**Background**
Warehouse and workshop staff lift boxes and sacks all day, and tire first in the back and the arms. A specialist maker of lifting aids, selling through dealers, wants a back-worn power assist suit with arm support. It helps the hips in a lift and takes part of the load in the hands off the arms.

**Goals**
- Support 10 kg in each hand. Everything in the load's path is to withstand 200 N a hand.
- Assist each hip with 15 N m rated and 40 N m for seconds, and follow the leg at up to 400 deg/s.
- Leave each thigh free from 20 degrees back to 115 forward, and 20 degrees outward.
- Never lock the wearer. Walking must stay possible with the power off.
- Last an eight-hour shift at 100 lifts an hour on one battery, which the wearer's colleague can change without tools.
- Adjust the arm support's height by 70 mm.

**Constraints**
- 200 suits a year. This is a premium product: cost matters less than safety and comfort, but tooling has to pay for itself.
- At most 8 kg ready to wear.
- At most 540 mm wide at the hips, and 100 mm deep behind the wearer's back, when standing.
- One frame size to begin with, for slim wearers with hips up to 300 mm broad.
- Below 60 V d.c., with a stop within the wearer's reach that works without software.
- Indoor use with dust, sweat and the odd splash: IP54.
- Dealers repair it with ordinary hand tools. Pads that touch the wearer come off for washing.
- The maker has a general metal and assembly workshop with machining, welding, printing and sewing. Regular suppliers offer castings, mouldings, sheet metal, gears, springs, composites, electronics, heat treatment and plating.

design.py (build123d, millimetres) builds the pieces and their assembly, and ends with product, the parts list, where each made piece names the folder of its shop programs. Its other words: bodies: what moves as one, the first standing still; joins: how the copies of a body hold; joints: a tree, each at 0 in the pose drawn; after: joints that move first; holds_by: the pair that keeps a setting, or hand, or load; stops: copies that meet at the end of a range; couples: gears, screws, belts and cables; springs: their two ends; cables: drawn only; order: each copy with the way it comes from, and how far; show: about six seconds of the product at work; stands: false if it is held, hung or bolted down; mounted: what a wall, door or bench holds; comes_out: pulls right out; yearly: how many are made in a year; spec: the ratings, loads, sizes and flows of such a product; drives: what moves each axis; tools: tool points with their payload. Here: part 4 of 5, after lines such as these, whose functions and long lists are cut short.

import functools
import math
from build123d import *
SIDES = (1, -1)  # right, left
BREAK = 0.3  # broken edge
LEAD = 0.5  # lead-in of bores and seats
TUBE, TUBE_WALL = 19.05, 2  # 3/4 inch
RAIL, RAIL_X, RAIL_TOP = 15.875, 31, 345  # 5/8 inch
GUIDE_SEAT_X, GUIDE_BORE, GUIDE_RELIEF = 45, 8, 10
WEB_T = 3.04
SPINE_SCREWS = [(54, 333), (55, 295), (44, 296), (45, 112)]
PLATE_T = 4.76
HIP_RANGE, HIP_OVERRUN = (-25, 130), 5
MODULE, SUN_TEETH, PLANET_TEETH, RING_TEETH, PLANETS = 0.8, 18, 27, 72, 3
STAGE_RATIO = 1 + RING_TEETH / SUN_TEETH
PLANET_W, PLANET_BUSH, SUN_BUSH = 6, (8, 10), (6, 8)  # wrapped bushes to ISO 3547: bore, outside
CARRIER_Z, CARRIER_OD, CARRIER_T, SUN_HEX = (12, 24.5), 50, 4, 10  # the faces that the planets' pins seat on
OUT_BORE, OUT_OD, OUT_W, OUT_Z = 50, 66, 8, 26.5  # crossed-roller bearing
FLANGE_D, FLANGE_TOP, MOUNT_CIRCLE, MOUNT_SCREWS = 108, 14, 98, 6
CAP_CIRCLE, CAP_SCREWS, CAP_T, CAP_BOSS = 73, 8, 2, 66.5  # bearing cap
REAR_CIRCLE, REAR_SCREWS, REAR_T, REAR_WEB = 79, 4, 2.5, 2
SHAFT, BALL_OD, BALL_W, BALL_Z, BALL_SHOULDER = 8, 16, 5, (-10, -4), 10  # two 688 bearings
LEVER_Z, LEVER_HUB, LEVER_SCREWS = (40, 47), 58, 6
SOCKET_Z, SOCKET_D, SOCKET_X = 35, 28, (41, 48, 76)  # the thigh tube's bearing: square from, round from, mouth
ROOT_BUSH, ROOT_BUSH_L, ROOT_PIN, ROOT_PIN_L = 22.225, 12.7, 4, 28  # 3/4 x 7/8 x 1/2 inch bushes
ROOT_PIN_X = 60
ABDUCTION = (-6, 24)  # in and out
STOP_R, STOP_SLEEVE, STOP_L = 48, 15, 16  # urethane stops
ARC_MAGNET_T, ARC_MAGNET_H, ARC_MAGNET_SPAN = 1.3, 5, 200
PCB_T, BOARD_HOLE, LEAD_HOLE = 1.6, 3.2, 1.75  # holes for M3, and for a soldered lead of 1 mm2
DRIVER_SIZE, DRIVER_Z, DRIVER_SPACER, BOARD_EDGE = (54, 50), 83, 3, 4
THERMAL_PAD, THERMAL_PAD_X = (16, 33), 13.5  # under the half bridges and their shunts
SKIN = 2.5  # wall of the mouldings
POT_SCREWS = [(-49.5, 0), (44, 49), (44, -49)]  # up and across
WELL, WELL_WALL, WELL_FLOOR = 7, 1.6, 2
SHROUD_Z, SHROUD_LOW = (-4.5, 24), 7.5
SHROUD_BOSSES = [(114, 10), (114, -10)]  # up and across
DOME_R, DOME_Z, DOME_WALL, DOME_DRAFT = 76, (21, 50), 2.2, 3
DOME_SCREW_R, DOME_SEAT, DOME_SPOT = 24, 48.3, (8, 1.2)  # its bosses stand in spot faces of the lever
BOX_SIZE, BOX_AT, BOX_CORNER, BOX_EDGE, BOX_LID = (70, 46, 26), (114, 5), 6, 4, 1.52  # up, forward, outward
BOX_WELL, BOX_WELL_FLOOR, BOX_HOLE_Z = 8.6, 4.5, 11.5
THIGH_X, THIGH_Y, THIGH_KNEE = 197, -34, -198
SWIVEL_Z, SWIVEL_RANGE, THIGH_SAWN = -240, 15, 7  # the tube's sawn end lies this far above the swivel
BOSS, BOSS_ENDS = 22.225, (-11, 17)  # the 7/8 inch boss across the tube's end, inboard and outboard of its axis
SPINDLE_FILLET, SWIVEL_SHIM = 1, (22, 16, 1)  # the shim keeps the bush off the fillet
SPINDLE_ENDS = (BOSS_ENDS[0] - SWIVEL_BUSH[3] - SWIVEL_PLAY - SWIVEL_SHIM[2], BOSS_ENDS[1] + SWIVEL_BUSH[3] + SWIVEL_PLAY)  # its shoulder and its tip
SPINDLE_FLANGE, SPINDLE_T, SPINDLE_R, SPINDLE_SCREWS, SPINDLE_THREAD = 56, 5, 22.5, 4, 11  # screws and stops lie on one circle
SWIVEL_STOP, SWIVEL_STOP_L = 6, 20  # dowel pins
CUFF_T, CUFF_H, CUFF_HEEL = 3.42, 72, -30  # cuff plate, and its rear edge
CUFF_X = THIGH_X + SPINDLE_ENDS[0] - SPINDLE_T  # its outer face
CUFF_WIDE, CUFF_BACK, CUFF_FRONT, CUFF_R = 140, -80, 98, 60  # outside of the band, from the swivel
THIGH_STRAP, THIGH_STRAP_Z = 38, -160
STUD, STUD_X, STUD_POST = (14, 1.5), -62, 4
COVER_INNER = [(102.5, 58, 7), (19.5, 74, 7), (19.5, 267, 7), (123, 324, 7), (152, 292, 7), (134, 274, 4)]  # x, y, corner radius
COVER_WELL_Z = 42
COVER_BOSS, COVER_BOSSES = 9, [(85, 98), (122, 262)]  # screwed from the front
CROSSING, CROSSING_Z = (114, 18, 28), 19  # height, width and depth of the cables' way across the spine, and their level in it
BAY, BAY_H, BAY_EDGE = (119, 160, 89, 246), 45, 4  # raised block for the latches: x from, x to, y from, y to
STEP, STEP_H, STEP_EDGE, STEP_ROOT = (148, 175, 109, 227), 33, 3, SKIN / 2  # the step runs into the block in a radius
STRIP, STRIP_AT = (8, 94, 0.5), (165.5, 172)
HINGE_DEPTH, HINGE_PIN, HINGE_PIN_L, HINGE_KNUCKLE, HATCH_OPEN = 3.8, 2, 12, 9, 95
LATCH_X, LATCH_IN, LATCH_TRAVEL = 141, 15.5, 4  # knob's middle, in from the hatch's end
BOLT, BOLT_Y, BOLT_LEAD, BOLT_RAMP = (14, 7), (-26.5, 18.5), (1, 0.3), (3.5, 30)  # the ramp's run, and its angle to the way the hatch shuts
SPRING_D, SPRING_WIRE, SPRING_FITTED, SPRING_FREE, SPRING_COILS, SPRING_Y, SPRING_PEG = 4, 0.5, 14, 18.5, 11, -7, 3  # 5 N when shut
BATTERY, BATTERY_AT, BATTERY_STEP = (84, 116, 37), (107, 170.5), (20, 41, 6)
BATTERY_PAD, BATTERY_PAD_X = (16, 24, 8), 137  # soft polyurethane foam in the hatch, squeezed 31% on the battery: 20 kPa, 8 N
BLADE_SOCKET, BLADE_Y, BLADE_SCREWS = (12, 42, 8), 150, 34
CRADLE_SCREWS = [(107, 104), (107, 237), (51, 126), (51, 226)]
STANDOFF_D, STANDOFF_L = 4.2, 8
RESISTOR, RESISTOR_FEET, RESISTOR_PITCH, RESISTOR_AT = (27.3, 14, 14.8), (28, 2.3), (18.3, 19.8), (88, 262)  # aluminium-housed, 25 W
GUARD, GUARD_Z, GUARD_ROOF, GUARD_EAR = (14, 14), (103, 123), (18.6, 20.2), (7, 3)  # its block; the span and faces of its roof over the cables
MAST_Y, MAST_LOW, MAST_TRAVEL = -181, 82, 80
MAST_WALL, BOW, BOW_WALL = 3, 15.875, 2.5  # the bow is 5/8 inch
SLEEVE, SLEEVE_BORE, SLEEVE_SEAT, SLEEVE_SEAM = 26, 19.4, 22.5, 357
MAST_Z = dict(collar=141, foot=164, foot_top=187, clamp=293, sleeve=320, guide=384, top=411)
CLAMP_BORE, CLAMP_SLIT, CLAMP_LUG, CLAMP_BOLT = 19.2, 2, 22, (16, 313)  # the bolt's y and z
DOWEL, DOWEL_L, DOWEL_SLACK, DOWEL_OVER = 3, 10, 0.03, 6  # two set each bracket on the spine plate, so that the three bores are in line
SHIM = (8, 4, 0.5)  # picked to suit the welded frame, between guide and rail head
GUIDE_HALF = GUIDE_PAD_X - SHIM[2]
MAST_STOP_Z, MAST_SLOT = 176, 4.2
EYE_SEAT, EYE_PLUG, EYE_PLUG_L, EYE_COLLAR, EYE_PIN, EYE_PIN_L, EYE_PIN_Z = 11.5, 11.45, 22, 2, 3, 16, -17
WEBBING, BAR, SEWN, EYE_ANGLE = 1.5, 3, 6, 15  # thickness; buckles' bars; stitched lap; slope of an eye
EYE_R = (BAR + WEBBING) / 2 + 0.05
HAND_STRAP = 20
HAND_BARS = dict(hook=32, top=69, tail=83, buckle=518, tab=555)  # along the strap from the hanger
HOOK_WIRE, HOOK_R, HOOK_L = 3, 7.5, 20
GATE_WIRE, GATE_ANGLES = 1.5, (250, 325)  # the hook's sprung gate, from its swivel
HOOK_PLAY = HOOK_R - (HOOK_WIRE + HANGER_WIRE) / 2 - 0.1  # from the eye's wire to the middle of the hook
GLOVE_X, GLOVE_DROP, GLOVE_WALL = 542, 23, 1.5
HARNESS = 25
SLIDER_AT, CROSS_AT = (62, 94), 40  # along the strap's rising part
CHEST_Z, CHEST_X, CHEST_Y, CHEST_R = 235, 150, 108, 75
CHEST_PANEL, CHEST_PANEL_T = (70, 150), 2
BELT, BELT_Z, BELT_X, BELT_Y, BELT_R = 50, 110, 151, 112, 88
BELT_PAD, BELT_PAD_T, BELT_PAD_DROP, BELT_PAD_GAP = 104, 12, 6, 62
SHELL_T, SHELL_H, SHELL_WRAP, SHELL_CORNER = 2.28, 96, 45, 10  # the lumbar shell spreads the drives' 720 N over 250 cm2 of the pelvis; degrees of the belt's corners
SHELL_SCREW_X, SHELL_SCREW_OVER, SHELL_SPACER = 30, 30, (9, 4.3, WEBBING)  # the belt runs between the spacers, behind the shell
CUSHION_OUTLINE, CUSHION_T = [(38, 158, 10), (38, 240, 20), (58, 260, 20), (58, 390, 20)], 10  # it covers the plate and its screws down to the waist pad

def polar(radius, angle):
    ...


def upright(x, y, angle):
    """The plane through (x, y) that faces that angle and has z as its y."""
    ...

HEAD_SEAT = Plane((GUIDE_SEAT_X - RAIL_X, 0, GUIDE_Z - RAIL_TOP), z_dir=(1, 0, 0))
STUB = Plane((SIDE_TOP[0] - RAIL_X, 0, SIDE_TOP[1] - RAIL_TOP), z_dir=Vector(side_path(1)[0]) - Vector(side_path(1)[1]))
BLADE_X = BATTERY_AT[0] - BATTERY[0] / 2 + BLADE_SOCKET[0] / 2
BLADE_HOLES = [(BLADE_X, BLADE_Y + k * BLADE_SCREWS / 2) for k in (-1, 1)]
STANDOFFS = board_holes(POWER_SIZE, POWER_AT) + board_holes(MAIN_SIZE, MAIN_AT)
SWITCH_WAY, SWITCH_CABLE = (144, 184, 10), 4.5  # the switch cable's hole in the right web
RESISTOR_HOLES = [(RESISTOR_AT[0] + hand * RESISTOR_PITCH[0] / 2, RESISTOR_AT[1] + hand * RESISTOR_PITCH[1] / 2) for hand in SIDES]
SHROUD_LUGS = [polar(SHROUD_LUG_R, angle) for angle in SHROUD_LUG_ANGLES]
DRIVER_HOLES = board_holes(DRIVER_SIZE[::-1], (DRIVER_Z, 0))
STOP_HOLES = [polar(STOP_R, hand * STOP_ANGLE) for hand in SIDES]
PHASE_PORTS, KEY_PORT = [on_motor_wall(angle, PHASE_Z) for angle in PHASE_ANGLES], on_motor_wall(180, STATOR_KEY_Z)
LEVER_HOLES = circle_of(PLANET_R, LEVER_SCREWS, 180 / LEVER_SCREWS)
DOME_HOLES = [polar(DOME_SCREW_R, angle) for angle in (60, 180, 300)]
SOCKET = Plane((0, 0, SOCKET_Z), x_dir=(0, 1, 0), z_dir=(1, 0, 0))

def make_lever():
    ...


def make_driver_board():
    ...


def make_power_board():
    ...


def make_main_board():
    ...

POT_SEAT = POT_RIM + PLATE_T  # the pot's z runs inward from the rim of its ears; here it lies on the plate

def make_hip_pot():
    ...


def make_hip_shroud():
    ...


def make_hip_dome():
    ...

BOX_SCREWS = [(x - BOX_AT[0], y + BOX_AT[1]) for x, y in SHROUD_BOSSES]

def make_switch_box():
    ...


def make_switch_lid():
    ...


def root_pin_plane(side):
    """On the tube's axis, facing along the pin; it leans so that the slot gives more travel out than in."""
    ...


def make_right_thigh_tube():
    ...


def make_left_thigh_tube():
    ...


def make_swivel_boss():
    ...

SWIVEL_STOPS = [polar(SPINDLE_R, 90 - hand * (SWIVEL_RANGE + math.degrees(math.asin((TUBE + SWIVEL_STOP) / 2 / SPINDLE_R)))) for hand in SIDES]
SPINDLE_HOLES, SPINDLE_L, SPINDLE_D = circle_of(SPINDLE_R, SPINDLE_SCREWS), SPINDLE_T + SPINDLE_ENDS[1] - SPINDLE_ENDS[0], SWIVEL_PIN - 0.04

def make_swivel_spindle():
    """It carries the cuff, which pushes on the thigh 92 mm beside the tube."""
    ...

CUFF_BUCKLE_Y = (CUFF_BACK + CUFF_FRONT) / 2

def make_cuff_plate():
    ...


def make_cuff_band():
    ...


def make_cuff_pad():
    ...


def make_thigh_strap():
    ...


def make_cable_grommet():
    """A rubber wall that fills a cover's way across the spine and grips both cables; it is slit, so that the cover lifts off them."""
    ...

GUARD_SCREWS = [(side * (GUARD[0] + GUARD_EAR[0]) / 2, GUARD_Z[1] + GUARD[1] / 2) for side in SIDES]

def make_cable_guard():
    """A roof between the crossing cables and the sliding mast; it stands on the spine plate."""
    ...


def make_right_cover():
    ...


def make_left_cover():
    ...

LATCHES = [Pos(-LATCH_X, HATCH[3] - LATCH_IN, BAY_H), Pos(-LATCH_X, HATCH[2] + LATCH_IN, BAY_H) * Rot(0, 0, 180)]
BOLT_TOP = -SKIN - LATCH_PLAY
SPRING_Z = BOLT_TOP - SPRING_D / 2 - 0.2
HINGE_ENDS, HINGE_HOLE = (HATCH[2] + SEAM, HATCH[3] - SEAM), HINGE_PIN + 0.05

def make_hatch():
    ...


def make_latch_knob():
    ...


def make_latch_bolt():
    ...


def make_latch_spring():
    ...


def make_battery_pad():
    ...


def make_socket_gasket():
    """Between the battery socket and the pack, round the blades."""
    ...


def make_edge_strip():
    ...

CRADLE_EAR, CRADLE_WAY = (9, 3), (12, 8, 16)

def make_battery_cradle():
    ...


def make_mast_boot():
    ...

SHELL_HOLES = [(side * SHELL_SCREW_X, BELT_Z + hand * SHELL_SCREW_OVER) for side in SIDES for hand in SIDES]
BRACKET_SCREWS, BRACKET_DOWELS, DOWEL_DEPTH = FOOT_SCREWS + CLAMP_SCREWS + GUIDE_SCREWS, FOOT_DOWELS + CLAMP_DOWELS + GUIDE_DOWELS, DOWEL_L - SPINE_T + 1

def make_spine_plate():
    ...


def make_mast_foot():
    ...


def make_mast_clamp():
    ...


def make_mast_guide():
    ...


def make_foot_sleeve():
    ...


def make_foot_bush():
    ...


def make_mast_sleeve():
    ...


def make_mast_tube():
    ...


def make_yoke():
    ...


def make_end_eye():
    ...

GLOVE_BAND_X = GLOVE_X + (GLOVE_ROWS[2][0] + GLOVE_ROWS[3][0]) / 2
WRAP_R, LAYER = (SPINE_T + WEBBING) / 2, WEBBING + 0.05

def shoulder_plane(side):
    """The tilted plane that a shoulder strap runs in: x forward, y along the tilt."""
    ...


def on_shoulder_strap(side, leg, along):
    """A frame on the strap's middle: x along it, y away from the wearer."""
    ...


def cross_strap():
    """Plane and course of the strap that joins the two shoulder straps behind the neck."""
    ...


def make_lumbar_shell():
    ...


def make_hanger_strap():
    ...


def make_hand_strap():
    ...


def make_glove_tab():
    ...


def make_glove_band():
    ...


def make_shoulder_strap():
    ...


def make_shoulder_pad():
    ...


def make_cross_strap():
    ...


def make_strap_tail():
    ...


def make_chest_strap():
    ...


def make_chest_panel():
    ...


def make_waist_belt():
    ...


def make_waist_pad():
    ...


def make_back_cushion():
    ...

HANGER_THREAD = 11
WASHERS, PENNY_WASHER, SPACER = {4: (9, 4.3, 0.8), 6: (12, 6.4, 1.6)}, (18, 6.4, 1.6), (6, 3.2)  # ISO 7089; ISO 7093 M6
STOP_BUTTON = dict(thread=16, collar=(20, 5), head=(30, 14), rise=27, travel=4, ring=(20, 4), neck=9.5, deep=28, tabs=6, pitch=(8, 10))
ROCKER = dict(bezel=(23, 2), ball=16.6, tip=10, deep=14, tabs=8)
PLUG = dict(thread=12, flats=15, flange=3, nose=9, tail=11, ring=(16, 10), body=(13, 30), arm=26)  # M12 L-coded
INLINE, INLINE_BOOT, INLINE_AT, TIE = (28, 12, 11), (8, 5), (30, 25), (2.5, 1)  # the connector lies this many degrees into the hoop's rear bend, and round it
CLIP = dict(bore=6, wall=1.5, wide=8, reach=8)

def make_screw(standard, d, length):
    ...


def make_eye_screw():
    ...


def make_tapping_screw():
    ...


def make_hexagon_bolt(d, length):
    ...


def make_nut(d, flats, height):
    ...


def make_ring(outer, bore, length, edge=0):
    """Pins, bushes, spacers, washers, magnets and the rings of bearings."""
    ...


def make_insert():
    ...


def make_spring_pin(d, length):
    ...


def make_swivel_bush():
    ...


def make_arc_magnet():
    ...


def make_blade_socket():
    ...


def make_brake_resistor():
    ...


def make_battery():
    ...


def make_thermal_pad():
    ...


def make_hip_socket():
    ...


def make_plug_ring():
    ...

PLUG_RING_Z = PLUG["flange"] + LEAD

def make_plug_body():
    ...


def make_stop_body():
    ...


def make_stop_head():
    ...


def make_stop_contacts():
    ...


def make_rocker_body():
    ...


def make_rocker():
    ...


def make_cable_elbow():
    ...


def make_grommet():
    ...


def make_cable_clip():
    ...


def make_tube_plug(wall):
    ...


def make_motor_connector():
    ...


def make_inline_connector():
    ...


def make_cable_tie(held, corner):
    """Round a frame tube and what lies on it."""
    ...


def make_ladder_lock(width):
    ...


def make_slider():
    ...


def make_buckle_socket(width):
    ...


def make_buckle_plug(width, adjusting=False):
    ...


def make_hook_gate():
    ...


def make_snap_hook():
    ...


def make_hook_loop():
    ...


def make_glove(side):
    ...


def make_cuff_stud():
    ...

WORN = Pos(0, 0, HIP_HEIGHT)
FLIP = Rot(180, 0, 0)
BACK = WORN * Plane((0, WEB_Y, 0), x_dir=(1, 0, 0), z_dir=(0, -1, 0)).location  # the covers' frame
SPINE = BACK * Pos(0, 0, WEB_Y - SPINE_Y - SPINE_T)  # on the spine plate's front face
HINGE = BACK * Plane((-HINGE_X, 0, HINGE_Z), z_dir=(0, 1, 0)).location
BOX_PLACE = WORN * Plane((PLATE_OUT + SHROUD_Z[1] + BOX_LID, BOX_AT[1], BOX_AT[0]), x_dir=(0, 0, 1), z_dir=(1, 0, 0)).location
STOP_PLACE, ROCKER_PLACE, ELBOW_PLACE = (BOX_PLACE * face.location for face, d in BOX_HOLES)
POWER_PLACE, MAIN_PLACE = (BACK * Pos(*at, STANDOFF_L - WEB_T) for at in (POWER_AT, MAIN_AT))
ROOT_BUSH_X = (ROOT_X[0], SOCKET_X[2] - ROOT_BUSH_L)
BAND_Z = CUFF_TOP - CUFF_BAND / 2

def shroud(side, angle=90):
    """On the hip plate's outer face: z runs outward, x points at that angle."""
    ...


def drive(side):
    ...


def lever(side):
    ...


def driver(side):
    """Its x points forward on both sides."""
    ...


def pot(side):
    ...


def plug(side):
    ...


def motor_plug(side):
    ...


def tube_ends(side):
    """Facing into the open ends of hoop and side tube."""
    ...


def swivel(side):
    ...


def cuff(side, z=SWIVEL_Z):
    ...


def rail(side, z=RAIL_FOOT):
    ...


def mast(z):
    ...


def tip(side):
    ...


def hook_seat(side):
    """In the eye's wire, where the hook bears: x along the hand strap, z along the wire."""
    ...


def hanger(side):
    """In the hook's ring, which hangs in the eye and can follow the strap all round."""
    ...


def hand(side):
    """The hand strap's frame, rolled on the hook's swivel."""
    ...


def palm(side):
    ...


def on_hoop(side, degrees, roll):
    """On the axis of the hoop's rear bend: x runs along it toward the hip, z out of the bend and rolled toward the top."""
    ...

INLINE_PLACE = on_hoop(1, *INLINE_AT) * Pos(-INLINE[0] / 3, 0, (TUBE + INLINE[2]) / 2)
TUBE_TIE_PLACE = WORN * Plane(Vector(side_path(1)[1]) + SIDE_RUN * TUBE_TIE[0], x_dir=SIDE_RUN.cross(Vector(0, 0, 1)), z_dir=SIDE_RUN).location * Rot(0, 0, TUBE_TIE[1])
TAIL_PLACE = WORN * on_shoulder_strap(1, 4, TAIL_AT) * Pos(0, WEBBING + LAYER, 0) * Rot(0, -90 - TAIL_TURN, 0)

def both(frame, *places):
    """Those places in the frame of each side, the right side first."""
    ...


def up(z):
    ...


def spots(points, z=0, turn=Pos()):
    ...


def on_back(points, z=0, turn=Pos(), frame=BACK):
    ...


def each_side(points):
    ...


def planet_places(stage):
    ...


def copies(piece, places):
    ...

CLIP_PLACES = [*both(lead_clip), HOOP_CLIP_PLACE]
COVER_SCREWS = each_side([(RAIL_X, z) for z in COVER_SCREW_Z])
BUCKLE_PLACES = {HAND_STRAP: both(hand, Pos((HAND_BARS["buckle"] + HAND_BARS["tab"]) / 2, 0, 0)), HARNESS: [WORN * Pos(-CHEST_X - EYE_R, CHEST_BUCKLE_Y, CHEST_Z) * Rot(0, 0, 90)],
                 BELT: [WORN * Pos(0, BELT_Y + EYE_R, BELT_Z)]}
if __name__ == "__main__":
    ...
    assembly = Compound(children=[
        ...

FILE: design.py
        *copies(make_ring(*WASHERS[6]), both(drive, *spots(STOP_HOLES, FLANGE_TOP + STOP_L))),  # Stop washer
        *copies(make_screw("ISO4762", 6, 25), both(drive, *spots(STOP_HOLES, FLANGE_TOP + STOP_L + WASHERS[6][2]))),  # Stop screw
        *copies(make_motor_connector(), both(motor_plug)),  # Motor connector
        *copies(make_thermal_pad(), both(driver, Pos(THERMAL_PAD_X, 0, -DRIVER_SPACER))),  # Thermal pad
        *copies(make_driver_board(), both(driver)),  # Driver board
        *copies(make_ring(*SPACER, DRIVER_SPACER), both(shroud, *spots(DRIVER_HOLES))),  # Driver spacer
        *copies(make_screw("ISO7380", 3, 8), both(shroud, *spots(DRIVER_HOLES, DRIVER_SPACER + PCB_T))),  # Driver screw
        *copies(make_hip_socket(), both(plug)),  # Hip socket
        *copies(make_nut(PLUG["thread"], PLUG["flats"], PLUG["flange"]), both(plug)),  # Hip socket nut
        *copies(make_plug_ring(), both(plug, up(PLUG_RING_Z))),  # Hip plug ring
        *copies(make_plug_body(), both(plug)),  # Hip plug
        *copies(make_hip_pot(), both(pot)),  # Hip pot
        *copies(make_screw("ISO7380", 3, 6), both(pot, *spots(POT_SCREWS, POT_SEAT + WELL_FLOOR))),  # Pot screw
        *copies(make_hip_shroud(), both(shroud)),  # Hip shroud
        *copies(make_screw("ISO7380", 4, 12), both(shroud, *spots(SHROUD_LUGS, SHROUD_LOW))),  # Shroud screw
        *copies(make_ring(*WASHERS[4]), on_back(SHROUD_BOSSES, SHROUD_Z[1], frame=shroud(-1))),  # Shroud washer
        *copies(make_screw("ISO7380", 4, 30), on_back(SHROUD_BOSSES, SHROUD_Z[1] + WASHERS[4][2], frame=shroud(-1))),  # Shroud top screw

        *copies(make_lever(), both(lever)),  # Lever
        *copies(make_screw("ISO10642", 5, 20), both(lever, *spots(LEVER_HOLES, LEVER_Z[1]))),  # Lever screw
        *copies(make_arc_magnet(), both(lever, up(LEVER_Z[0]) * Rot(0, 0, 180 - ARC_MAGNET_SPAN / 2))),  # Lever magnet
        *copies(make_hip_dome(), both(lever)),  # Hip dome
        *copies(make_screw("ISO7380", 3, 6), both(lever, *spots(DOME_HOLES, DOME_SEAT))),  # Dome screw
        *copies(make_ring(ROOT_BUSH, TUBE + 0.08, ROOT_BUSH_L, BREAK), both(lever, *[SOCKET.offset(x).location for x in ROOT_BUSH_X])),  # Root bush
        WORN * make_right_thigh_tube(),  # Right thigh tube-1
        WORN * make_left_thigh_tube(),  # Left thigh tube-1
        *copies(make_spring_pin(ROOT_PIN, ROOT_PIN_L), [WORN * root_pin_plane(side).offset(SOCKET_D / 2).location for side in SIDES]),  # Root pin
        *copies(make_swivel_boss(), both(swivel)),  # Swivel boss
        *copies(make_swivel_bush(), both(swivel, up(BOSS_ENDS[1]), up(BOSS_ENDS[0]) * FLIP)),  # Swivel bush
        *copies(make_ring(*SWIVEL_SHIM), both(swivel, up(SPINDLE_ENDS[0]))),  # Swivel shim
        *copies(make_swivel_spindle(), both(swivel, up(CUFF_X - THIGH_X))),  # Swivel spindle
        *copies(make_ring(*PENNY_WASHER), both(swivel, up(SPINDLE_ENDS[1]))),  # Swivel washer
        *copies(make_screw("ISO7380", 6, 10), both(swivel, up(SPINDLE_ENDS[1] + PENNY_WASHER[2]))),  # Swivel screw
        *copies(make_ring(SWIVEL_STOP, 0, SWIVEL_STOP_L, BREAK), both(swivel, *spots(SWIVEL_STOPS, CUFF_X - THIGH_X))),  # Swivel stop
        *copies(make_screw("ISO10642", 4, 8), both(swivel, *spots(SPINDLE_HOLES, CUFF_X - CUFF_T - THIGH_X, FLIP))),  # Cuff screw
        *copies(make_cuff_plate(), both(cuff)),  # Cuff plate
        *copies(make_cuff_band(), [cuff(side, BAND_Z) for side in SIDES]),  # Cuff band
        *copies(make_cuff_pad(), [cuff(side, BAND_Z) for side in SIDES]),  # Cuff pad
        *copies(make_thigh_strap(), [cuff(side, THIGH_STRAP_Z) for side in SIDES]),  # Thigh strap
        *copies(make_ladder_lock(THIGH_STRAP), [cuff(side, THIGH_STRAP_Z) * Pos(WEBBING / 2 + EYE_R, CUFF_BUCKLE_Y, 0) * Rot(0, 0, 90) for side in SIDES]),  # Thigh buckle
        *copies(make_cuff_stud(), [cuff(side, THIGH_STRAP_Z) * Pos(STUD_X, CUFF_BACK - WEBBING, 0) * Rot(90, 0, 0) for side in SIDES]),  # Cuff stud

        BOX_PLACE * up(-BOX_LID) * make_switch_lid(),  # Switch lid-1
        BOX_PLACE * make_switch_box(),  # Switch box-1
        *copies(make_screw("ISO7380", 4, 35), on_back(BOX_SCREWS, BOX_WELL_FLOOR, frame=BOX_PLACE)),  # Switch box screw
        STOP_PLACE * make_stop_body(),  # Stop button body-1
        STOP_PLACE * make_stop_head(),  # Stop button head-1
        STOP_PLACE * up(-DOME_WALL) * FLIP * make_ring(STOP_BUTTON["ring"][0], STOP_BUTTON["thread"], STOP_BUTTON["ring"][1]),  # Stop button nut-1
        STOP_PLACE * make_stop_contacts(),  # Stop button contacts-1
        ROCKER_PLACE * make_rocker_body(),  # Main switch body-1
        ROCKER_PLACE * Rot(ROCKER["tip"], 0, 0) * make_rocker(),  # Main switch rocker-1
        ELBOW_PLACE * make_cable_elbow(),  # Cable elbow-1
        INLINE_PLACE * make_inline_connector(),  # Inline connector-1
        on_hoop(1, *INLINE_AT) * Rot(90, 90, 0) * make_cable_tie(INLINE[1:], 2),  # Cable tie-1
        TUBE_TIE_PLACE * make_cable_tie((SWITCH_CABLE + 0.1,) * 2, SWITCH_CABLE / 2),  # Tube tie-1

        *copies(make_ring(STANDOFF_D, 3, STANDOFF_L), on_back(STANDOFFS, -WEB_T)),  # Board standoff
        BACK * Pos(SWITCH_WAY[:2]) * make_grommet(),  # Grommet-1
        *copies(make_cable_clip(), CLIP_PLACES),  # Cable clip
        *copies(make_screw("ISO7380", 3, 6), [place * up(2 * CLIP["wall"]) for place in CLIP_PLACES]),  # Clip screw
        BACK * Pos(RESISTOR_AT) * make_brake_resistor(),  # Brake resistor-1
        *copies(make_screw("ISO7380", 3, 5), on_back(RESISTOR_HOLES, RESISTOR_FEET[1])),  # Resistor screw
        POWER_PLACE * make_power_board(),  # Power board-1
        MAIN_PLACE * make_main_board(),  # Main board-1
        *copies(make_screw("ISO7380", 3, 6), on_back(STANDOFFS, STANDOFF_L - WEB_T + PCB_T)),  # Board screw
        BACK * make_battery_cradle(),  # Battery cradle-1
        *copies(make_screw("ISO7380", 3, 6), on_back([(-x, y) for x, y in CRADLE_SCREWS + BLADE_HOLES], CRADLE_EAR[1])),  # Cradle screw
        BACK * Pos(-BLADE_X, BLADE_Y, 0) * make_blade_socket(),  # Battery socket-1
        BACK * Pos(-BLADE_X, BLADE_Y, BLADE_SOCKET[2]) * make_socket_gasket(),  # Socket gasket-1
        BACK * Pos(-BATTERY_AT[0], BATTERY_AT[1], 0) * make_battery(),  # Battery-1
        BACK * make_right_cover(),  # Right cover-1
        BACK * make_left_cover(),  # Left cover-1
        *copies(make_insert(), on_back(each_side(COVER_BOSSES), 0, FLIP)),  # Cover insert
        *copies(make_cable_grommet(), [BACK * upright(side * (COVER_INNER[1][0] + SKIN / 2) - SKIN / 2, CROSSING[0], 0).location for side in SIDES]),  # Cable grommet
        *copies(make_screw("ISO7380", 4, 8), on_back(each_side(COVER_BOSSES), -WEB_T, FLIP)),  # Cover front screw
        *copies(make_screw("ISO7380", 3, 8), on_back(COVER_SCREWS, COVER_WELL_Z)),  # Cover screw
        BACK * make_hatch(),  # Hatch-1
        *copies(make_ring(HINGE_PIN, 0, HINGE_PIN_L, 0.2), [HINGE * up(y + k * 1 - HINGE_PIN_L / 2) for k, y in zip(SIDES, HINGE_ENDS)]),  # Hinge pin
        BACK * Pos(-BATTERY_PAD_X, BATTERY_AT[1], BAY_H - SKIN - BATTERY_PAD[2]) * make_battery_pad(),  # Battery pad-1
        *copies(make_latch_knob(), [BACK * latch for latch in LATCHES]),  # Latch knob
        *copies(make_latch_bolt(), [BACK * latch for latch in LATCHES]),  # Latch bolt
        *copies(make_latch_spring(), [BACK * latch * Pos(0, SPRING_Y, SPRING_Z) * Rot(90, 0, 0) for latch in LATCHES]),  # Latch spring
        *copies(make_tapping_screw(), [BACK * latch * up(BOLT_TOP - BOLT[1]) * FLIP for latch in LATCHES]),  # Latch screw
        BACK * Pos(-STRIP_AT[0], STRIP_AT[1], STEP_H) * make_edge_strip(),  # Edge strip-1
        BACK * make_mast_boot(),  # Mast boot-1

        SPINE * make_spine_plate(),  # Spine plate-1
        *copies(make_screw("ISO7380", 4, 8), on_back(each_side(SPINE_SCREWS))),  # Spine screw
        BACK * make_cable_guard(),  # Cable guard-1
        *copies(make_screw("ISO7380", 3, 6), on_back(GUARD_SCREWS, GUARD_EAR[1] - WEB_T)),  # Guard screw
        mast(MAST_Z["foot"]) * make_mast_foot(),  # Mast foot-1
        mast(MAST_Z["clamp"]) * make_mast_clamp(),  # Mast clamp-1

        mast(MAST_Z["guide"]) * make_mast_guide(),  # Mast guide-1
        mast(MAST_Z["collar"]) * make_foot_sleeve(),  # Foot sleeve-1
        mast(MAST_Z["foot_top"]) * make_foot_bush(),  # Foot bush-1
        mast(MAST_Z["sleeve"]) * make_mast_sleeve(),  # Mast sleeve-1
        *copies(make_ring(DOWEL, 0, DOWEL_L, BREAK), on_back(BRACKET_DOWELS, frame=SPINE)),  # Bracket dowel
        *copies(make_screw("ISO7380", 4, 12), on_back(BRACKET_SCREWS, 0, FLIP, SPINE)),  # Bracket screw
        *copies(make_ring(*SHIM), [rail(side, RAIL_TOP) * HEAD_SEAT.offset(GUIDE_HALF - GUIDE_SEAT_X).location for side in SIDES]),  # Guide shim
        *copies(make_screw("ISO4762", 4, 30), [rail(side, RAIL_TOP) * HEAD_SEAT.location for side in SIDES]),  # Guide screw
        mast(CLAMP_BOLT[1]) * Pos(SLEEVE / 2, CLAMP_BOLT[0], 0) * Rot(0, 90, 0) * make_hexagon_bolt(4, 25),  # Clamp bolt-1
        SPINE * Pos(0, MAST_STOP_Z, 0) * FLIP * make_screw("ISO7380", 4, 35),  # Mast stop screw-1
        mast(MAST_LOW) * make_mast_tube(),  # Mast tube-1
        mast(MAST_LOW) * make_tube_plug(MAST_WALL),  # Mast plug-1
        WORN * make_yoke(),  # Yoke-1
        *copies(make_end_eye(), both(tip)),  # End eye
        *copies(make_spring_pin(EYE_PIN, EYE_PIN_L), both(tip, up(EYE_PIN_Z) * Rot(0, 90, 0) * up(EYE_PIN_L / 2))),  # Eye pin
        *copies(make_eye_screw(), both(tip, up(EYE_COLLAR))),  # Hanger screw

        *copies(make_snap_hook(), both(hanger)),  # Snap hook
        *copies(make_hook_gate(), both(hanger)),  # Hook gate
        *copies(make_hook_loop(), both(hand)),  # Hook loop
        *copies(make_hanger_strap(), both(hand)),  # Hanger strap
        *copies(make_ladder_lock(HAND_STRAP), both(hand, Pos((HAND_BARS["top"] + HAND_BARS["tail"]) / 2, 0, 0))),  # Hand strap adjuster
        *copies(make_hand_strap(), both(hand)),  # Hand strap
        *copies(make_buckle_socket(HAND_STRAP), BUCKLE_PLACES[HAND_STRAP]),  # Wrist buckle socket
        *copies(make_buckle_plug(HAND_STRAP), BUCKLE_PLACES[HAND_STRAP]),  # Wrist buckle plug
        *copies(make_glove_tab(), both(hand)),  # Glove tab
        *copies(make_glove_band(), both(palm, Rot(0, 90, 0))),  # Glove band
        palm(1) * Pos(GLOVE_X - GLOVE_BAND_X, 0, 0) * make_glove(1),  # Right glove-1
        palm(-1) * Pos(GLOVE_X - GLOVE_BAND_X, 0, 0) * make_glove(-1),  # Left glove-1

        *copies(make_shoulder_strap(), [WORN * shoulder_plane(side).location for side in SIDES]),  # Shoulder strap
        *copies(make_shoulder_pad(), [WORN * shoulder_plane(side).location for side in SIDES]),  # Shoulder pad
        *copies(make_slider(), [WORN * on_shoulder_strap(side, 2, along) * Pos(0, LAYER / 2, 0) for side in SIDES for along in SLIDER_AT]),  # Strap slider
        WORN * cross_strap()[0].location * make_cross_strap(),  # Cross strap-1
        TAIL_PLACE * make_strap_tail(),  # Strap tail-1
        WORN * up(CHEST_Z) * make_chest_strap(),  # Chest strap-1
        WORN * Pos(0, CHEST_Y - WEBBING / 2, CHEST_Z - HARNESS / 2 + CHEST_PANEL[1] / 2) * Rot(90, 0, 0) * make_chest_panel(),  # Chest panel-1
        *copies(make_buckle_socket(HARNESS), BUCKLE_PLACES[HARNESS]),  # Chest buckle socket
        *copies(make_buckle_plug(HARNESS, True), BUCKLE_PLACES[HARNESS]),  # Chest buckle plug
        WORN * up(BELT_Z) * make_waist_belt(),  # Waist belt-1
        WORN * up(BELT_Z - BELT_PAD_DROP) * make_waist_pad(),  # Waist pad-1
        *copies(make_buckle_socket(BELT), BUCKLE_PLACES[BELT]),  # Waist buckle socket
        *copies(make_buckle_plug(BELT, True), BUCKLE_PLACES[BELT]),  # Waist buckle plug
        *copies(make_ring(*SHELL_SPACER), on_back(SHELL_HOLES, 0, FLIP, SPINE)),  # Shell spacer
        WORN * up(BELT_Z - BELT_PAD_DROP) * make_lumbar_shell(),  # Lumbar shell-1
        *copies(make_screw("ISO7380", 4, 8), on_back(SHELL_HOLES, -WEBBING - SHELL_T, FLIP, SPINE)),  # Shell screw
        SPINE * up(-CUSHION_T) * make_back_cushion(),  # Back cushion-1
    ])


# ================================================================ the product
GREEN, PURPLE, YELLOW, NAVY = "#8fc31f paint", "#8272cc plastic", "#f2d21a plastic", "#1b2140 fabric"
ALUMINIUM, STRONG, GEAR_STEEL, COVER_PLASTIC = "aluminium 6061-T6", "aluminium 7075-T6", "case-hardening steel 16MnCr5", "PC-ABS"
NAMES = {1: "right", -1: "left"}
RATED, PEAK = 15, 40  # N m at each hip
MOTOR = "frameless torque motor 70 x 10, bore 40, 0.75 N m, with keyway and thermistor"
OUTPUT_BEARING = "slim crossed roller bearing 50 x 66 x 8, 6.2 kN"
HIP_SOCKET, HIP_PLUG = "circular connector M12 L, 5 pins, panel, rear mounting, 63 V, 16 A", "circular cable plug M12 L, 5 pins, angled, 63 V, 16 A"
STOP_UNIT, MAIN_SWITCH = "emergency stop switch for a 16 mm hole, 30 mm mushroom, 2 NC, 5 A", "round rocker switch for a 20 mm hole, on-off, 6 A 250 V"
HOOK = "swivel hook with webbing loop 20 mm, stainless, 60 kg"


def made(material, finish, *names, **more):
    return {name: {"folder": name.lower().replace(" ", "_"), "material": material, "finish": finish, **more} for name in names}


def standard(size, *names, **more):
    return {name: {"bought": size, **more} for name in names}


def unit(name, sold_as, material, finish, grams, **more):
    return {name: {"bought": sold_as, "material": material, "finish": finish, "grams": grams, **more}}


def thread(male, d, pitch, z0, z1):
    return {"male": male, "d": d, "pitch": pitch, "from": [0, 0, z0], "to": [0, 0, z1]}


def buckle(name, width, grams, rating=""):
    sold_as = f"side-release buckle for {width} mm webbing, acetal, black{rating}"
    return {**unit(f"{name} buckle socket", sold_as, "pom", "black plastic", grams), **unit(f"{name} buckle plug", sold_as, "pom", "black plastic", grams)}


PIECES = {
    **made(ALUMINIUM, GREEN, "Hoop", "Right side tube", "Left side tube", "Rail", "Rail head", "Tube end", "Cover post", "Right thigh tube", "Left thigh tube", "Right web", "Left web", "Swivel boss"),
    **made(ALUMINIUM, "aluminium", "Hip plate", "Bearing spacer"),
    **made("structural steel S355", "zinc steel", "Mast tube", "Yoke"),  # normalised precision tube, which keeps its strength beside the weld
    **made(ALUMINIUM, "black anodised", "Drive housing", "Rear cap", "Bearing cap", "Output flange", "Mast foot", "Mast clamp", "Mast guide"),
    **made(STRONG, "aluminium", "Output carrier", "First carrier", "Rotor hub", "Magnet holder"),
    **made(STRONG, "clear anodised", "Lever", "Stop post", "End eye"),
    **made(STRONG, "black anodised", "Swivel spindle"),
    **made("alloy steel 42CrMo4", "steel", "Ring gear"),  # from quenched and tempered bar
    **made(GEAR_STEEL, "steel", "Rotor shaft", "Second sun", "Planet", "First planet pin", "Second planet pin"),
    **made("FR4", "green", "Encoder board", "Driver board", "Power board", "Main board"),  # with a protective coating, and silicone grease in their plugs
    **made(COVER_PLASTIC, PURPLE, "Hip pot", "Hip dome", "Right cover", "Left cover", "Hatch"),
    **made(COVER_PLASTIC, "#232326 plastic", "Hip shroud"),
    **made("ABS", YELLOW, "Switch box", "Switch lid", "Edge strip"),
    **made("acetal (POM)", YELLOW, "Latch knob"),
    **made("acetal (POM)", "black plastic", "Foot sleeve", "Mast sleeve"),
    **made("acetal (POM)", "white plastic", "Foot bush"),
    **made("stainless steel 304", "stainless steel", "Latch spring"),
    **made("PETG", "black plastic", "Battery cradle", "Latch bolt", "Cable guard"),
    **made(ALUMINIUM, "black paint", "Spine plate", "Cuff plate", "Lumbar shell"),
    **made("rubber EPDM", "black rubber", "Cable grommet"),
    **made("foam", "#12152a foam", "Mast boot"),
    **made("foam", "black foam", "Cuff pad", "Shoulder pad", "Waist pad", "Back cushion", "Battery pad", "Socket gasket"),
    **made("fabric", NAVY, "Cuff band"),
    **made("fabric", "black fabric", "Thigh strap", "Hanger strap", "Hand strap", "Glove tab", "Glove band", "Shoulder strap", "Cross strap", "Strap tail", "Chest strap", "Chest panel", "Waist belt"),

    # Screws that clamp metal are set with medium threadlocker, which also seals the drives' through threads. Machine screws that clamp plastic have a dry nylon patch instead: threadlocker cracks ABS and PC.
    **standard("ISO7380 M3x5", "Resistor screw"),
    **standard("ISO7380 M3x6", "Pot screw", "Board screw", "Cradle screw", "Clip screw", "Guard screw"),
    **standard("ISO7380 M3x6", "Dome screw", finish="blackened steel"),
    **standard("ISO7380 M3x8", "Bearing cap screw", "Driver screw"),
    **standard("ISO7380 M3x8", "Cover screw", finish="blackened steel"),
    **standard("ISO7380 M3x10", "Rotor encoder screw"),
    **standard("ISO7380 M3x12", "Lever encoder screw"),
    **standard("ISO7380 M4x8", "Spine screw", "Shell screw", finish="stainless steel"),
    **standard("ISO7380 M4x8", "Cover front screw"),
    **standard("ISO7380 M4x12", "Bracket screw"),
    **standard("ISO7380 M4x12", "Shroud screw", finish="stainless steel"),
    **standard("ISO7380 M4x30", "Shroud top screw"),
    **standard("ISO7380 M4x35", "Switch box screw", "Mast stop screw"),
    **standard("ISO7380 M6x10", "Swivel screw", finish="stainless steel"),
    **standard("ISO4762 M4x30", "Guide screw"),
    **standard("ISO4762 M5x12", "Drive screw", finish="stainless steel"),
    **standard("ISO4762 M6x25", "Stop screw"),
    **standard("ISO10642 M3x8", "Rear cap screw"),
    **standard("ISO10642 M4x8", "Cuff screw", finish="stainless steel"),
    **standard("ISO10642 M5x20", "Lever screw"),
    **standard("ISO4017 M4x25", "Clamp bolt", finish="stainless steel"),
    **standard("ISO7089 M4", "Shroud washer"),
    **standard("ISO7089 M6", "Stop washer"),
    **standard("TAPPING 2.9x9.5", "Latch screw"),
    **standard("ISO2338 2x10", "Stator key"),
    **standard("ISO2338 3x10", "Bracket dowel"),
    **standard("ISO2338 3x20", "Guide pin"),
    **standard("ISO2338 2x12", "Hinge pin"),
    **standard("INSERT M4x6", "Cover insert"),
    **standard("STANDOFF M3x8", "Board standoff"),
    **standard("BEARING 688", "Rotor bearing outer ring", "Rotor bearing inner ring"),  # sealed, 2RS
    **standard("ORING 70x1", "O-ring"),
    **standard("MAGNET 6x2", "Rotor magnet"),  # magnetised across

    **unit("Stator stack", MOTOR, "laminated silicon steel", "steel", 89.2),
    **unit("Stator windings", MOTOR, "copper, potted", "copper", 104),
    **unit("Motor rotor", MOTOR, "steel ring with neodymium magnets", "nickel", 71.6),
    **unit("Output bearing outer ring", OUTPUT_BEARING, "bearing steel", "ground steel", 45),
    **unit("Output bearing inner ring", OUTPUT_BEARING, "bearing steel", "ground steel", 39),
    **unit("Lip seal", "rotary shaft seal 55 x 63 x 4, type G, nbr", "rubber", "black rubber", 4),
    **unit("Thrust shim", "shim ring 8 x 14 x 0.3, steel, DIN 988", "spring steel", "steel", 0.25),
    **unit("Planet bush", "wrapped composite bush 8 x 10 x 6", "mild steel strip with sintered bronze and PTFE lining", "tin-plated steel", 1.3),
    **unit("Sun bush", "wrapped composite bush 6 x 8 x 6", "mild steel strip with sintered bronze and PTFE lining", "tin-plated steel", 1),
    **unit("Root bush", "plain bush 3/4 x 7/8 x 1/2 inch, plastic", "filled pa6 with solid lubricant", "dark grey plastic", 1.9),
    **unit("Swivel bush", "flanged plain bush 14 x 16 x 12, flange 22, plastic", "filled pa6 with solid lubricant", "dark grey plastic", 1.1),
    **unit("Swivel shim", "shim ring 16 x 22 x 1, steel, DIN 988", "spring steel", "steel", 1.4),
    **unit("Swivel stop", "hardened dowel pin 6 m6 x 20, steel, ISO 8734", "hardened steel, 60 HRC", "ground steel", 4.4),
    **unit("Swivel washer", "large or penny washer ISO7093 M6, 18 x 1.6, zinc steel", "mild steel", "zinc steel", 2.8),
    **unit("Guide shim", "shim ring 4 x 8 x 0.5, steel, DIN 988", "mild steel", "steel", 0.15),
    **unit("Wire seal", "single-wire seal for a 3.6 mm hole, wire 1.7 to 2.1, silicone", "silicone rubber", "black rubber", 0.05),
    **unit("Motor connector", "keyed motor connector MR30, 3 poles, 15 A, 30 A for a minute, mated pair", "pa66", "yellow plastic", 3),
    **unit("Encoder spacer", "round spacer M3 x 4, bore 3.2, outside 6, nylon", "pa6", "natural white nylon", 0.1),
    **unit("Driver spacer", "aluminium round spacer M3 x 3, plain, outside 6", "aluminium", "aluminium", 0.2),
    **unit("Shell spacer", "aluminium round spacer M4 x 1.5, plain, outside 9", "aluminium", "aluminium", 0.2),
    **unit("Thermal pad", "thermal gap pad 16 x 33, fitted 3 thick, 5 W/mK", "filled silicone rubber", "grey rubber", 4.5),
    **unit("Brake resistor", "aluminium-housed wirewound resistor 22 ohm, 25 W", "aluminium", "gold anodised", 14),
    **unit("Root pin", "slotted spring pin ISO 8752 4 x 28, heavy duty, 11.24 kN", "spring steel", "oiled spring steel", 1.6),
    **unit("Eye pin", "slotted spring pin ISO 8752 3 x 16, heavy duty, 6.32 kN", "spring steel", "oiled spring steel", 0.6),
    **unit("Stop buffer", "urethane tube 10 x 15, 9.5 long, 90 Shore A", "rubber", "black rubber", 1.1),
    **unit("Lever magnet", "neodymium arc magnet 58 x 60.6 x 5, 200 degrees, 10 poles", "sintered neodymium", "nickel", 5),  # about 40 mT at the chip
    **unit("Hanger screw", "eye screw with collar M6 x 11, eye 10, stainless, 100 kg", "stainless steel 304", "stainless steel", 9.7, threads=[thread(True, 6, 1, 0, -HANGER_THREAD)]),
    **unit("Battery", "lithium-ion pack 48.1 V, 2.1 Ah, 30 A, with protection board, fuse and thermistor", "abs case with 13 pouch cells", "black plastic", 680),
    **unit("Battery socket", "blade battery socket, 3 poles, 60 V, 30 A", "pbt with brass blades", "black plastic", 7),
    **unit("Hip socket", HIP_SOCKET, "brass, nickel plated", "nickel", 14, threads=[thread(True, 12, 1, PLUG["nose"], -PLATE_T)]),
    **unit("Hip socket nut", HIP_SOCKET, "brass, nickel plated", "nickel", 2, threads=[thread(False, 12, 1, 0, PLUG["flange"])]),
    **unit("Hip plug ring", HIP_PLUG, "brass, nickel plated", "nickel", 7, threads=[thread(False, 12, 1, 0, PLUG["nose"] - PLUG_RING_Z)]),
    **unit("Hip plug", HIP_PLUG, "pa66", "black plastic", 8),
    **unit("Stop button body", STOP_UNIT, "pa6", "black plastic", 5, threads=[thread(True, 16, 1, -STOP_BUTTON["neck"], -LEAD)]),
    **unit("Stop button head", STOP_UNIT, "pa6", "red plastic", 6),
    **unit("Stop button nut", STOP_UNIT, "pa6", "grey plastic", 1.5, threads=[thread(False, 16, 1, 0, STOP_BUTTON["ring"][1])]),
    **unit("Stop button contacts", STOP_UNIT, "pa6", "grey plastic", 5),
    **unit("Main switch body", MAIN_SWITCH, "pa6", "black plastic", 4.1),
    **unit("Main switch rocker", MAIN_SWITCH, "pc", "black plastic", 1.6),
    **unit("Cable elbow", "angled strain relief bush for an 8 mm hole", "rubber", "black rubber", 1.5),
    **unit("Grommet", "rubber strain relief grommet for a 10 mm hole, 4.5 mm cable, 3 mm panel", "rubber", "black rubber", 0.5),
    **unit("Cable clip", "cable clamp (P-clip) for a 6 mm cable, nylon, M3", "pa66", "black plastic", 0.5),
    **unit("Tube plug", "rubber end plug for 3/4 inch tube, bore 15", "rubber", "black rubber", 1.4),
    **unit("Mast plug", "rubber end plug for 3/4 inch tube, bore 13", "rubber", "black rubber", 1.3),
    **unit("Inline connector", "sealed inline connector, 5 poles, 60 V, 13 A, mated pair", "pa66", "light grey plastic", 9),
    **unit("Cable tie", "cable tie 2.5 x 160, nylon, 80 N", "pa66", "natural white nylon", 0.45, flexible=True),
    **unit("Tube tie", "cable tie 2.5 x 100, nylon, black, 80 N", "pa66", "black plastic", 0.3, flexible=True),
    **unit("Snap hook", HOOK, "stainless steel 304", "stainless steel", 6),
    **unit("Hook gate", HOOK, "stainless spring steel 301", "stainless steel", 0.15, flexible=True),
    **unit("Hook loop", HOOK, "stainless steel 304", "stainless steel", 5),
    **unit("Hand strap adjuster", "ladder lock for 20 mm webbing, steel", "mild steel", "blackened steel", 7),
    **unit("Thigh buckle", "ladder lock for 38 mm webbing, steel", "mild steel", "nickel", 10),
    **unit("Strap slider", "three-bar slider for 25 mm webbing, acetal", "pom", "dark grey plastic", 2),
    **unit("Cuff stud", "square cap rivet 14 mm", "brass, nickel plated", "nickel", 2),
    **buckle("Wrist", HAND_STRAP, 2.5, ", rated for at least 200 N"),
    **buckle("Chest", HARNESS, 3),
    **buckle("Waist", BELT, 12),
    **unit("Right glove", "fingerless work glove, right", "fabric", "#2f5fd0 fabric", 28),
    **unit("Left glove", "fingerless work glove, left", "fabric", "#2f5fd0 fabric", 28),
}

# How many of a piece each side has, where it has more than one.
PER_SIDE = {"Cover post": 3, "Guide pin": 2, "First planet pin": PLANETS, "Second planet pin": PLANETS, "Planet": 2 * PLANETS, "Planet bush": 2 * PLANETS, "Thrust shim": 4 * PLANETS, "Bearing cap screw": CAP_SCREWS - 2,
            "Rotor bearing outer ring": 2, "Rotor bearing inner ring": 2, "Rear cap screw": REAR_SCREWS, "Encoder board": 2, "Encoder spacer": 4, "Rotor encoder screw": 2, "Lever encoder screw": 2,
            "Drive screw": MOUNT_SCREWS, "Stop post": 2, "Stop buffer": 2, "Stop washer": 2, "Stop screw": 2, "Driver spacer": 4, "Driver screw": 4, "Pot screw": 3, "Shroud screw": 4, "Lever screw": LEVER_SCREWS, "Dome screw": PLANETS,
            "Root bush": 2, "Swivel bush": 2, "Swivel stop": 2, "Cover insert": 2, "Cover front screw": 2, "Cover screw": 3, "Strap slider": 2, "Tube plug": 2, "Wire seal": len(PHASE_PORTS), "Cuff screw": SPINDLE_SCREWS}


def of(side, *pieces):
    """The copies on one side; "*" stands for Right or Left, and (piece, k, ...) picks some of several."""
    names = []
    for piece in pieces:
        name, *picks = piece if isinstance(piece, tuple) else (piece,)
        count = PER_SIDE.get(name, 1)
        first = 1 if side > 0 or "*" in name else 1 + count
        names += [f"{name.replace('*', NAMES[side].title())}-{first + k}" for k in picks or range(count)]
    return names


def numbered(piece, count):
    return [f"{piece}-{k + 1}" for k in range(count)]


def point(frame, *at):
    return [round(v, 3) for v in (frame * Pos(*at)).position]


def way(frame, *along):
    return [round(v, 5) for v in (frame * Pos(*along)).position - frame.position]


def joined(how, first, second):
    return [[a, b, how] for a in first for b in second]


def planet_body(side, k):
    return f"{NAMES[side]} planet {k + 1}"


def shims(stage):
    return ("Thrust shim", *range(2 * PLANETS * stage, 2 * PLANETS * (stage + 1)))


def side_bodies(side):
    n = NAMES[side]
    return {
        f"{n} lever": of(side, "Lever", "Lever screw", "Lever magnet", "Hip dome", "Dome screw", "Root bush", "Output flange", "Output carrier", "Output bearing inner ring", "Second planet pin", "Sun bush", shims(1)),
        f"{n} carrier": of(side, "First carrier", "Second sun", "First planet pin", shims(0)),
        f"{n} rotor": of(side, "Rotor shaft", "Rotor hub", "Motor rotor", "Magnet holder", "Rotor magnet", "Rotor bearing inner ring"),
        **{planet_body(side, k): of(side, ("Planet", k), ("Planet bush", k)) for k in range(2 * PLANETS)},
        f"{n} thigh": of(side, "* thigh tube", "Root pin", "Swivel boss", "Swivel bush"),
        f"{n} cuff": of(side, "Cuff plate", "Cuff screw", "Swivel spindle", "Swivel screw", "Swivel washer", "Swivel shim", "Swivel stop", "Cuff band", "Cuff pad", "Thigh strap", "Thigh buckle", "Cuff stud"),
        f"{n} hand": of(side, "Snap hook", "Hook gate", "Hook loop", "Hanger strap", "Hand strap adjuster", "Hand strap", "Wrist buckle socket", "Wrist buckle plug", "Glove tab", "Glove band", "* glove"),
    }


def side_joins(side):
    pairs = {
        "weld": [("* side tube", "Tube end"), ("Tube end", "Rail head"), ("Rail", "Rail head"), ("Rail", "Cover post"), ("* side tube", "Hip plate"), ("* side tube", "* web"), ("* thigh tube", "Swivel boss")],
        "press": [("Ring gear", "Drive housing"), ("Stator key", "Drive housing"), ("Output bearing outer ring", "Drive housing"), ("Output bearing inner ring", "Output carrier"), ("Second planet pin", "Output carrier"),
                  ("Sun bush", "Output carrier"), ("First planet pin", "First carrier"), ("Guide pin", "Rear cap"), ("Second sun", "First carrier"),
                  *[(("Planet bush", k), ("Planet", k)) for k in range(2 * PLANETS)], ("Lip seal", "Bearing cap"), ("Rotor hub", "Rotor shaft"), ("Rotor bearing inner ring", "Rotor shaft"),  # the hub with retaining compound
                  (("Rotor bearing outer ring", 0), "Rear cap"), ("Root bush", "Lever"), ("Root pin", "* thigh tube"), ("Swivel bush", "Swivel boss"), ("Swivel stop", "Swivel spindle"), ("Eye pin", "End eye"),
                  ("Wire seal", "Drive housing"), (("Tube plug", 1), "* side tube"),
                  ("Cover insert", "* cover")],  # the inserts are melted in
        "glue": [("Stator stack", "Drive housing"), ("Motor rotor", "Rotor hub"), ("Magnet holder", "Rotor shaft"), ("Rotor magnet", "Magnet holder"), ("Lever magnet", "Lever"), ("Cable grommet", "* cover"), ("Motor connector", "Hip plate"), ("Thermal pad", "Hip plate"),
                 ("Cuff band", "Cuff plate"), ("Cuff pad", "Cuff band"), ("Shoulder pad", "Shoulder strap")],  # these three come off for washing: hook-and-loop tape
        "sew": [("Thigh strap", "Cuff band"), ("Glove tab", "Glove band"), ("Glove band", "* glove"), ("Hand strap", "Wrist buckle socket"), ("Glove tab", "Wrist buckle plug")],
        "crimp": [("Cuff stud", "Thigh strap")],  # a cap rivet
        "tie": [("Thigh strap", "Thigh buckle"), ("Hanger strap", "Hook loop"), ("Hanger strap", "Hand strap adjuster"), ("Hand strap", "Hand strap adjuster"),
                ("Shoulder strap", "Strap slider")],  # webbing goes round the bars, and is sewn back where it needn't slide
    }
    return ([join for how, listed in pairs.items() for a, b in listed for join in joined(how, of(side, a), of(side, b))] + joined("weld", ["Hoop-1"], of(side, "Rail", "Hip plate", "* web"))
            + joined("press", of(side, ("Tube plug", 0)), ["Hoop-1"]) + joined("sew", of(side, "Shoulder strap"), ["Cross strap-1", "Chest panel-1"]) + joined("tie", of(side, "Shoulder strap"), ["Spine plate-1"]))


# All welds are TIG. The hip plates are welded on one mandrel through both bores. Frame and thigh tubes are then treated to T6.
# After that the swivel bosses are reamed, and each hip plate's two threads at the seams are tapped. The hoop's seam is left open for 12 mm each side of the shroud's lower rear thread, which lies over the tube.
# The yoke's weld is a 2.5 mm fillet of ER70S-6 all round, its toes dressed smooth to R 2.5 or more; mast and yoke are then zinc plated as one.
JOINS = [*side_joins(1), *side_joins(-1), ["Mast tube-1", "Yoke-1", "weld"], ["Mast plug-1", "Mast tube-1", "press"],
         *joined("press", numbered("Board standoff", len(STANDOFFS)), ["Right web-1"]), *joined("glue", numbered("Hinge pin", 2), ["Hatch-1"]),
         *joined("press", numbered("Bracket dowel", len(BRACKET_DOWELS)), ["Spine plate-1"]),
         ["Foot sleeve-1", "Mast foot-1", "press"], ["Foot bush-1", "Mast foot-1", "press"], ["Mast sleeve-1", "Mast guide-1", "press"], ["Main switch body-1", "Switch box-1", "snap"], ["Cable elbow-1", "Switch box-1", "snap"], ["Grommet-1", "Right web-1", "snap"],
         ["Cable tie-1", "Hoop-1", "tie"], ["Cable tie-1", "Inline connector-1", "tie"], ["Tube tie-1", "Right side tube-1", "tie"],
         ["Edge strip-1", "Left cover-1", "glue"], ["Mast boot-1", "Right cover-1", "glue"], ["Battery pad-1", "Hatch-1", "glue"], ["Socket gasket-1", "Battery socket-1", "glue"],
         ["Back cushion-1", "Spine plate-1", "glue"], ["Waist pad-1", "Lumbar shell-1", "glue"], ["Waist belt-1", "Lumbar shell-1", "glue"],  # hook-and-loop tape
         ["Strap tail-1", "Shoulder strap-1", "sew"],  # the right strap's free end, folded over beyond its sliders; a piece of its own
         ["Chest strap-1", "Chest panel-1", "sew"], ["Chest strap-1", "Chest buckle socket-1", "sew"], ["Waist belt-1", "Waist buckle socket-1", "sew"],
         ["Chest strap-1", "Spine plate-1", "tie"], ["Chest strap-1", "Chest buckle plug-1", "tie"]]  # woven round the bars, with a free end to draw tight

ACROSS, UPWARD, REARWARD, FORWARD = [1, 0, 0], [0, 0, 1], [0, -1, 0], [0, 1, 0]
UNLATCHED = {"upper latch": LATCH_TRAVEL, "lower latch": LATCH_TRAVEL}


def side_joints(side):
    n = NAMES[side]
    hinge = lambda name, on, moves, at, axis=ACROSS, **more: {"name": name, "type": "hinge", "on": on, "moves": moves, "at": at, "axis": axis, **more}
    return [
        hinge(f"{n} hip", "frame", f"{n} lever", point(lever(side), 0, 0, OUT_Z + OUT_W / 2), range=list(HIP_RANGE)),
        hinge(f"{n} carrier", "frame", f"{n} carrier", point(lever(side), 0, 0, CARRIER_Z[1])),
        hinge(f"{n} rotor", "frame", f"{n} rotor", point(lever(side), 0, 0, BALL_Z[1])),
        *[hinge(planet_body(side, k), f"{n} {('carrier', 'lever')[k // PLANETS]}", planet_body(side, k), point(lever(side) * place, 0, 0, PLANET_W / 2)) for k, place in enumerate(planet_places(0) + planet_places(1))],
        hinge(f"{n} abduction", f"{n} lever", f"{n} thigh", point(lever(side), ROOT_PIN_X, 0, SOCKET_Z), way(lever(side), side, 0, 0), range=list(ABDUCTION), holds_by="load"),
        hinge(f"{n} cuff", f"{n} thigh", f"{n} cuff", point(swivel(side)), range=[-SWIVEL_RANGE, SWIVEL_RANGE], holds_by="load"),
        {"name": f"{n} hanger", "type": "ball", "on": "mast", "moves": f"{n} hand", "at": point(hook_seat(side)), "axis": way(hook_seat(side), 0, 0, 1), "slack": True, "holds_by": "hand"},
    ]


def side_couples(side):
    n, spin = NAMES[side], -RING_TEETH / PLANET_TEETH
    gears = lambda follows, drives, ratio, *between: {"follows": follows, "drive": drives, "ratio": ratio, "between": of(side, *between), "planet": True}
    return [gears(f"{n} carrier", f"{n} hip", STAGE_RATIO, "Second sun", ("Planet", PLANETS)), gears(f"{n} rotor", f"{n} carrier", STAGE_RATIO, "Rotor shaft", ("Planet", 0)),
            *[gears(planet_body(side, k), f"{n} {('carrier', 'hip')[k // PLANETS]}", spin, ("Planet", k), "Ring gear") for k in range(2 * PLANETS)]]


def side_stops(side):
    n = NAMES[side]
    return ([{"joint": f"{n} abduction", "at": end, "between": of(side, "Root pin", "Lever")} for end in ABDUCTION]
            + [{"joint": f"{n} cuff", "at": hand * SWIVEL_RANGE, "between": of(side, ("Swivel stop", int(hand * side < 0)), "* thigh tube")} for hand in SIDES])


def put(names, come, travel):
    return {"put": names if isinstance(names, list) else [names], "from": come, "travel": travel}


def laid(name, how="threaded"):
    return {"put": [name], "in_place": how}


def strung(name, strap):
    return {"put": [name], "along": strap}


def group(name, first, *steps):
    return {"group": name, "steps": [{"put": first}, *steps]}


def tube_plug(side, k):
    return put(of(side, ("Tube plug", k)), way(tube_ends(side)[k], 0, 0, -1), 15)


def frame_steps():
    steps = [{"put": ["Hoop-1"]}]
    for side in SIDES:
        outward = way(rail(side) * STUB.location, 0, 0, -1)
        steps += [put(of(side, "Rail"), UPWARD, 30), put(of(side, "Rail head"), UPWARD, 20), put(of(side, "Tube end"), outward, 30), put(of(side, "* side tube"), outward, 30),
                  put(of(side, "Hip plate"), [side, 0, 0], 30), {"put": of(side, "* web"), "path": [[0, 8, 0], [-side * 20, 0, 0], [0, 30, 0]]}, put(of(side, "Cover post"), REARWARD, 20)]
    return steps + [tube_plug(side, k) for side in SIDES for k in (0, 1)]


def drive_steps(side):
    """One drive is built on the bench, and then goes onto its plate."""
    n, out, inboard = NAMES[side], [side, 0, 0], [-side, 0, 0]
    outer = lambda *pieces, travel=30: put(of(side, *pieces), out, travel)
    inner = lambda *pieces, travel=30: put(of(side, *pieces), inboard, travel)
    bearing = lambda k: (("Rotor bearing outer ring", k), ("Rotor bearing inner ring", k))

    def planets(stage, pin):
        """Each planet is stacked on its pin between two shims, and the pin is pressed home."""
        steps = []
        for k in range(PLANETS):
            wheel, shim = stage * PLANETS + k, 2 * stage * PLANETS + k
            name = planet_body(side, wheel)
            steps += [group(f"{name} on its pin", of(side, (pin, k)), outer(("Thrust shim", shim), travel=40), group(name, of(side, ("Planet", wheel)), outer(("Planet bush", wheel))), put("@" + name, out, 40),
                            outer(("Thrust shim", shim + PLANETS), travel=40)), put(f"@{name} on its pin", inboard, 30)]
        return steps

    radially = lambda piece, port: put(of(side, piece), way(drive(side) * port.location, 0, 0, 1), 15)
    return [
        group(f"{n} drive", of(side, "Drive housing"),
              inner("Ring gear", travel=50), radially("Stator key", KEY_PORT), outer("Output bearing outer ring", "Output bearing inner ring"),
              group(f"{n} second stage", of(side, "Output carrier"), inner("Sun bush"), *planets(1, "Second planet pin")), put(f"@{n} second stage", inboard, 75),
              group(f"{n} bearing cap", of(side, "Bearing cap"), outer("Lip seal")), put(f"@{n} bearing cap", out, 20), outer("Bearing cap screw"), outer("Output flange"),
              group(f"{n} first stage", of(side, "First carrier"), outer("Second sun"), *planets(0, "First planet pin")), put(f"@{n} first stage", inboard, 60),
              inner("Stator stack", "Stator windings", travel=40), *[radially(("Wire seal", k), port) for k, port in enumerate(PHASE_PORTS)],
              group(f"{n} rear cap", of(side, "Rear cap"), outer(*bearing(0)), outer("Bearing spacer"), laid(*of(side, "O-ring"), "opened"), outer("Guide pin"),
                    group(f"{n} rotor", of(side, "Rotor shaft"), inner("Rotor hub"), inner(*bearing(1)), inner("Motor rotor")), put(f"@{n} rotor", out, 30), inner("Magnet holder"), inner("Rotor magnet")),
              put(f"@{n} rear cap", inboard, 45), inner("Rear cap screw"), inner(("Encoder spacer", 0, 1)), inner(("Encoder board", 0)), inner("Rotor encoder screw"),
              outer(("Encoder spacer", 2, 3)), outer(("Encoder board", 1)), outer("Lever encoder screw"), outer("Stop post"), outer("Stop buffer"), outer("Stop washer"), outer("Stop screw", travel=40)),
        put(f"@{n} drive", out, 50), inner("Drive screw", travel=70), outer("Driver spacer", "Thermal pad"), outer("Driver board"), outer("Driver screw"), outer("Cable clip"), outer("Clip screw"),
        outer("Hip socket"), inner("Hip socket nut"), inner("Motor connector"), inner("Hip pot", travel=45), inner("Pot screw", travel=40), inner("Hip plug ring", "Hip plug"), outer("Hip shroud", travel=70), outer("Shroud screw"),
    ]


def thigh_steps(side):
    n, out, inboard, rear = NAMES[side], [side, 0, 0], [-side, 0, 0], way(lever(side), 1, 0, 0)
    outer = lambda *pieces, travel=30: put(of(side, *pieces), out, travel)
    inner = lambda *pieces, travel=30: put(of(side, *pieces), inboard, travel)
    return [
        group(f"{n} thigh", of(side, "Lever"), put(of(side, "Lever magnet"), out, 10), *[put(of(side, ("Root bush", k)), rear, 40) for k in (0, 1)],
              group(f"{n} thigh tube", of(side, "* thigh tube"), put(of(side, "Swivel boss"), [0, 0, -1], 20), outer(("Swivel bush", 0)), inner(("Swivel bush", 1))), put(f"@{n} thigh tube", rear, 40),
              put(of(side, "Root pin"), list(root_pin_plane(side).z_dir), 30)),
        put(f"@{n} thigh", out, 40), outer("Lever screw"), outer("Hip dome", travel=45), outer("Dome screw"),
        group(f"{n} cuff plate", of(side, "Swivel spindle"), outer("Swivel stop"), outer("Swivel shim", travel=40), inner("Cuff plate"), inner("Cuff screw")), put(f"@{n} cuff plate", inboard, 35), outer("Swivel washer"), outer("Swivel screw"),
        put(of(side, "Cuff band"), [0, 0, -1], 150), put(of(side, "Cuff pad"), [0, 0, -1], 150), laid(*of(side, "Thigh strap"), "wound"), strung(*of(side, "Thigh buckle", "Thigh strap")), put(of(side, "Cuff stud"), REARWARD, 10),
    ]


def hand_steps(side):
    n, outward = NAMES[side], way(tip(side), 0, 0, 1)
    unhook = [way(hanger(side), -HOOK_PLAY, 0, 0), way(hanger(side), *polar(-2 * HOOK_R, sum(GATE_ANGLES) / 2), 0), way(hanger(side), 0, 30, 0)]
    return [put(of(side, "Hanger screw"), outward, 20), {"put": of(side, "Snap hook", "Hook loop"), "path": unhook}, laid(*of(side, "Hook gate"), "opened"),
            laid(*of(side, "Hanger strap")), strung(*of(side, "Hand strap adjuster", "Hanger strap")), laid(*of(side, "Hand strap")), strung(*of(side, "Wrist buckle socket", "Hand strap")),
            group(f"{n} glove", of(side, "* glove"), laid(*of(side, "Glove band"), "wound"), laid(*of(side, "Glove tab")), strung(*of(side, "Wrist buckle plug", "Glove tab"))), put(f"@{n} glove", way(hand(side), 1, 0, 0), 40)]


def latch_steps(k):
    return [put(f"Latch knob-{k}", REARWARD, 15), put(f"Latch spring-{k}", FORWARD, 15), put(f"Latch bolt-{k}", FORWARD, 15), put(f"Latch screw-{k}", FORWARD, 15)]


ORDER = [
    *frame_steps(), put(numbered("Board standoff", len(STANDOFFS)), FORWARD, 15), *drive_steps(1), *drive_steps(-1), *thigh_steps(1), *thigh_steps(-1),
    put(numbered("Shroud washer", 2), [-1, 0, 0], 10), put(numbered("Shroud top screw", 2), [-1, 0, 0], 35), put("Switch lid-1", ACROSS, 20),
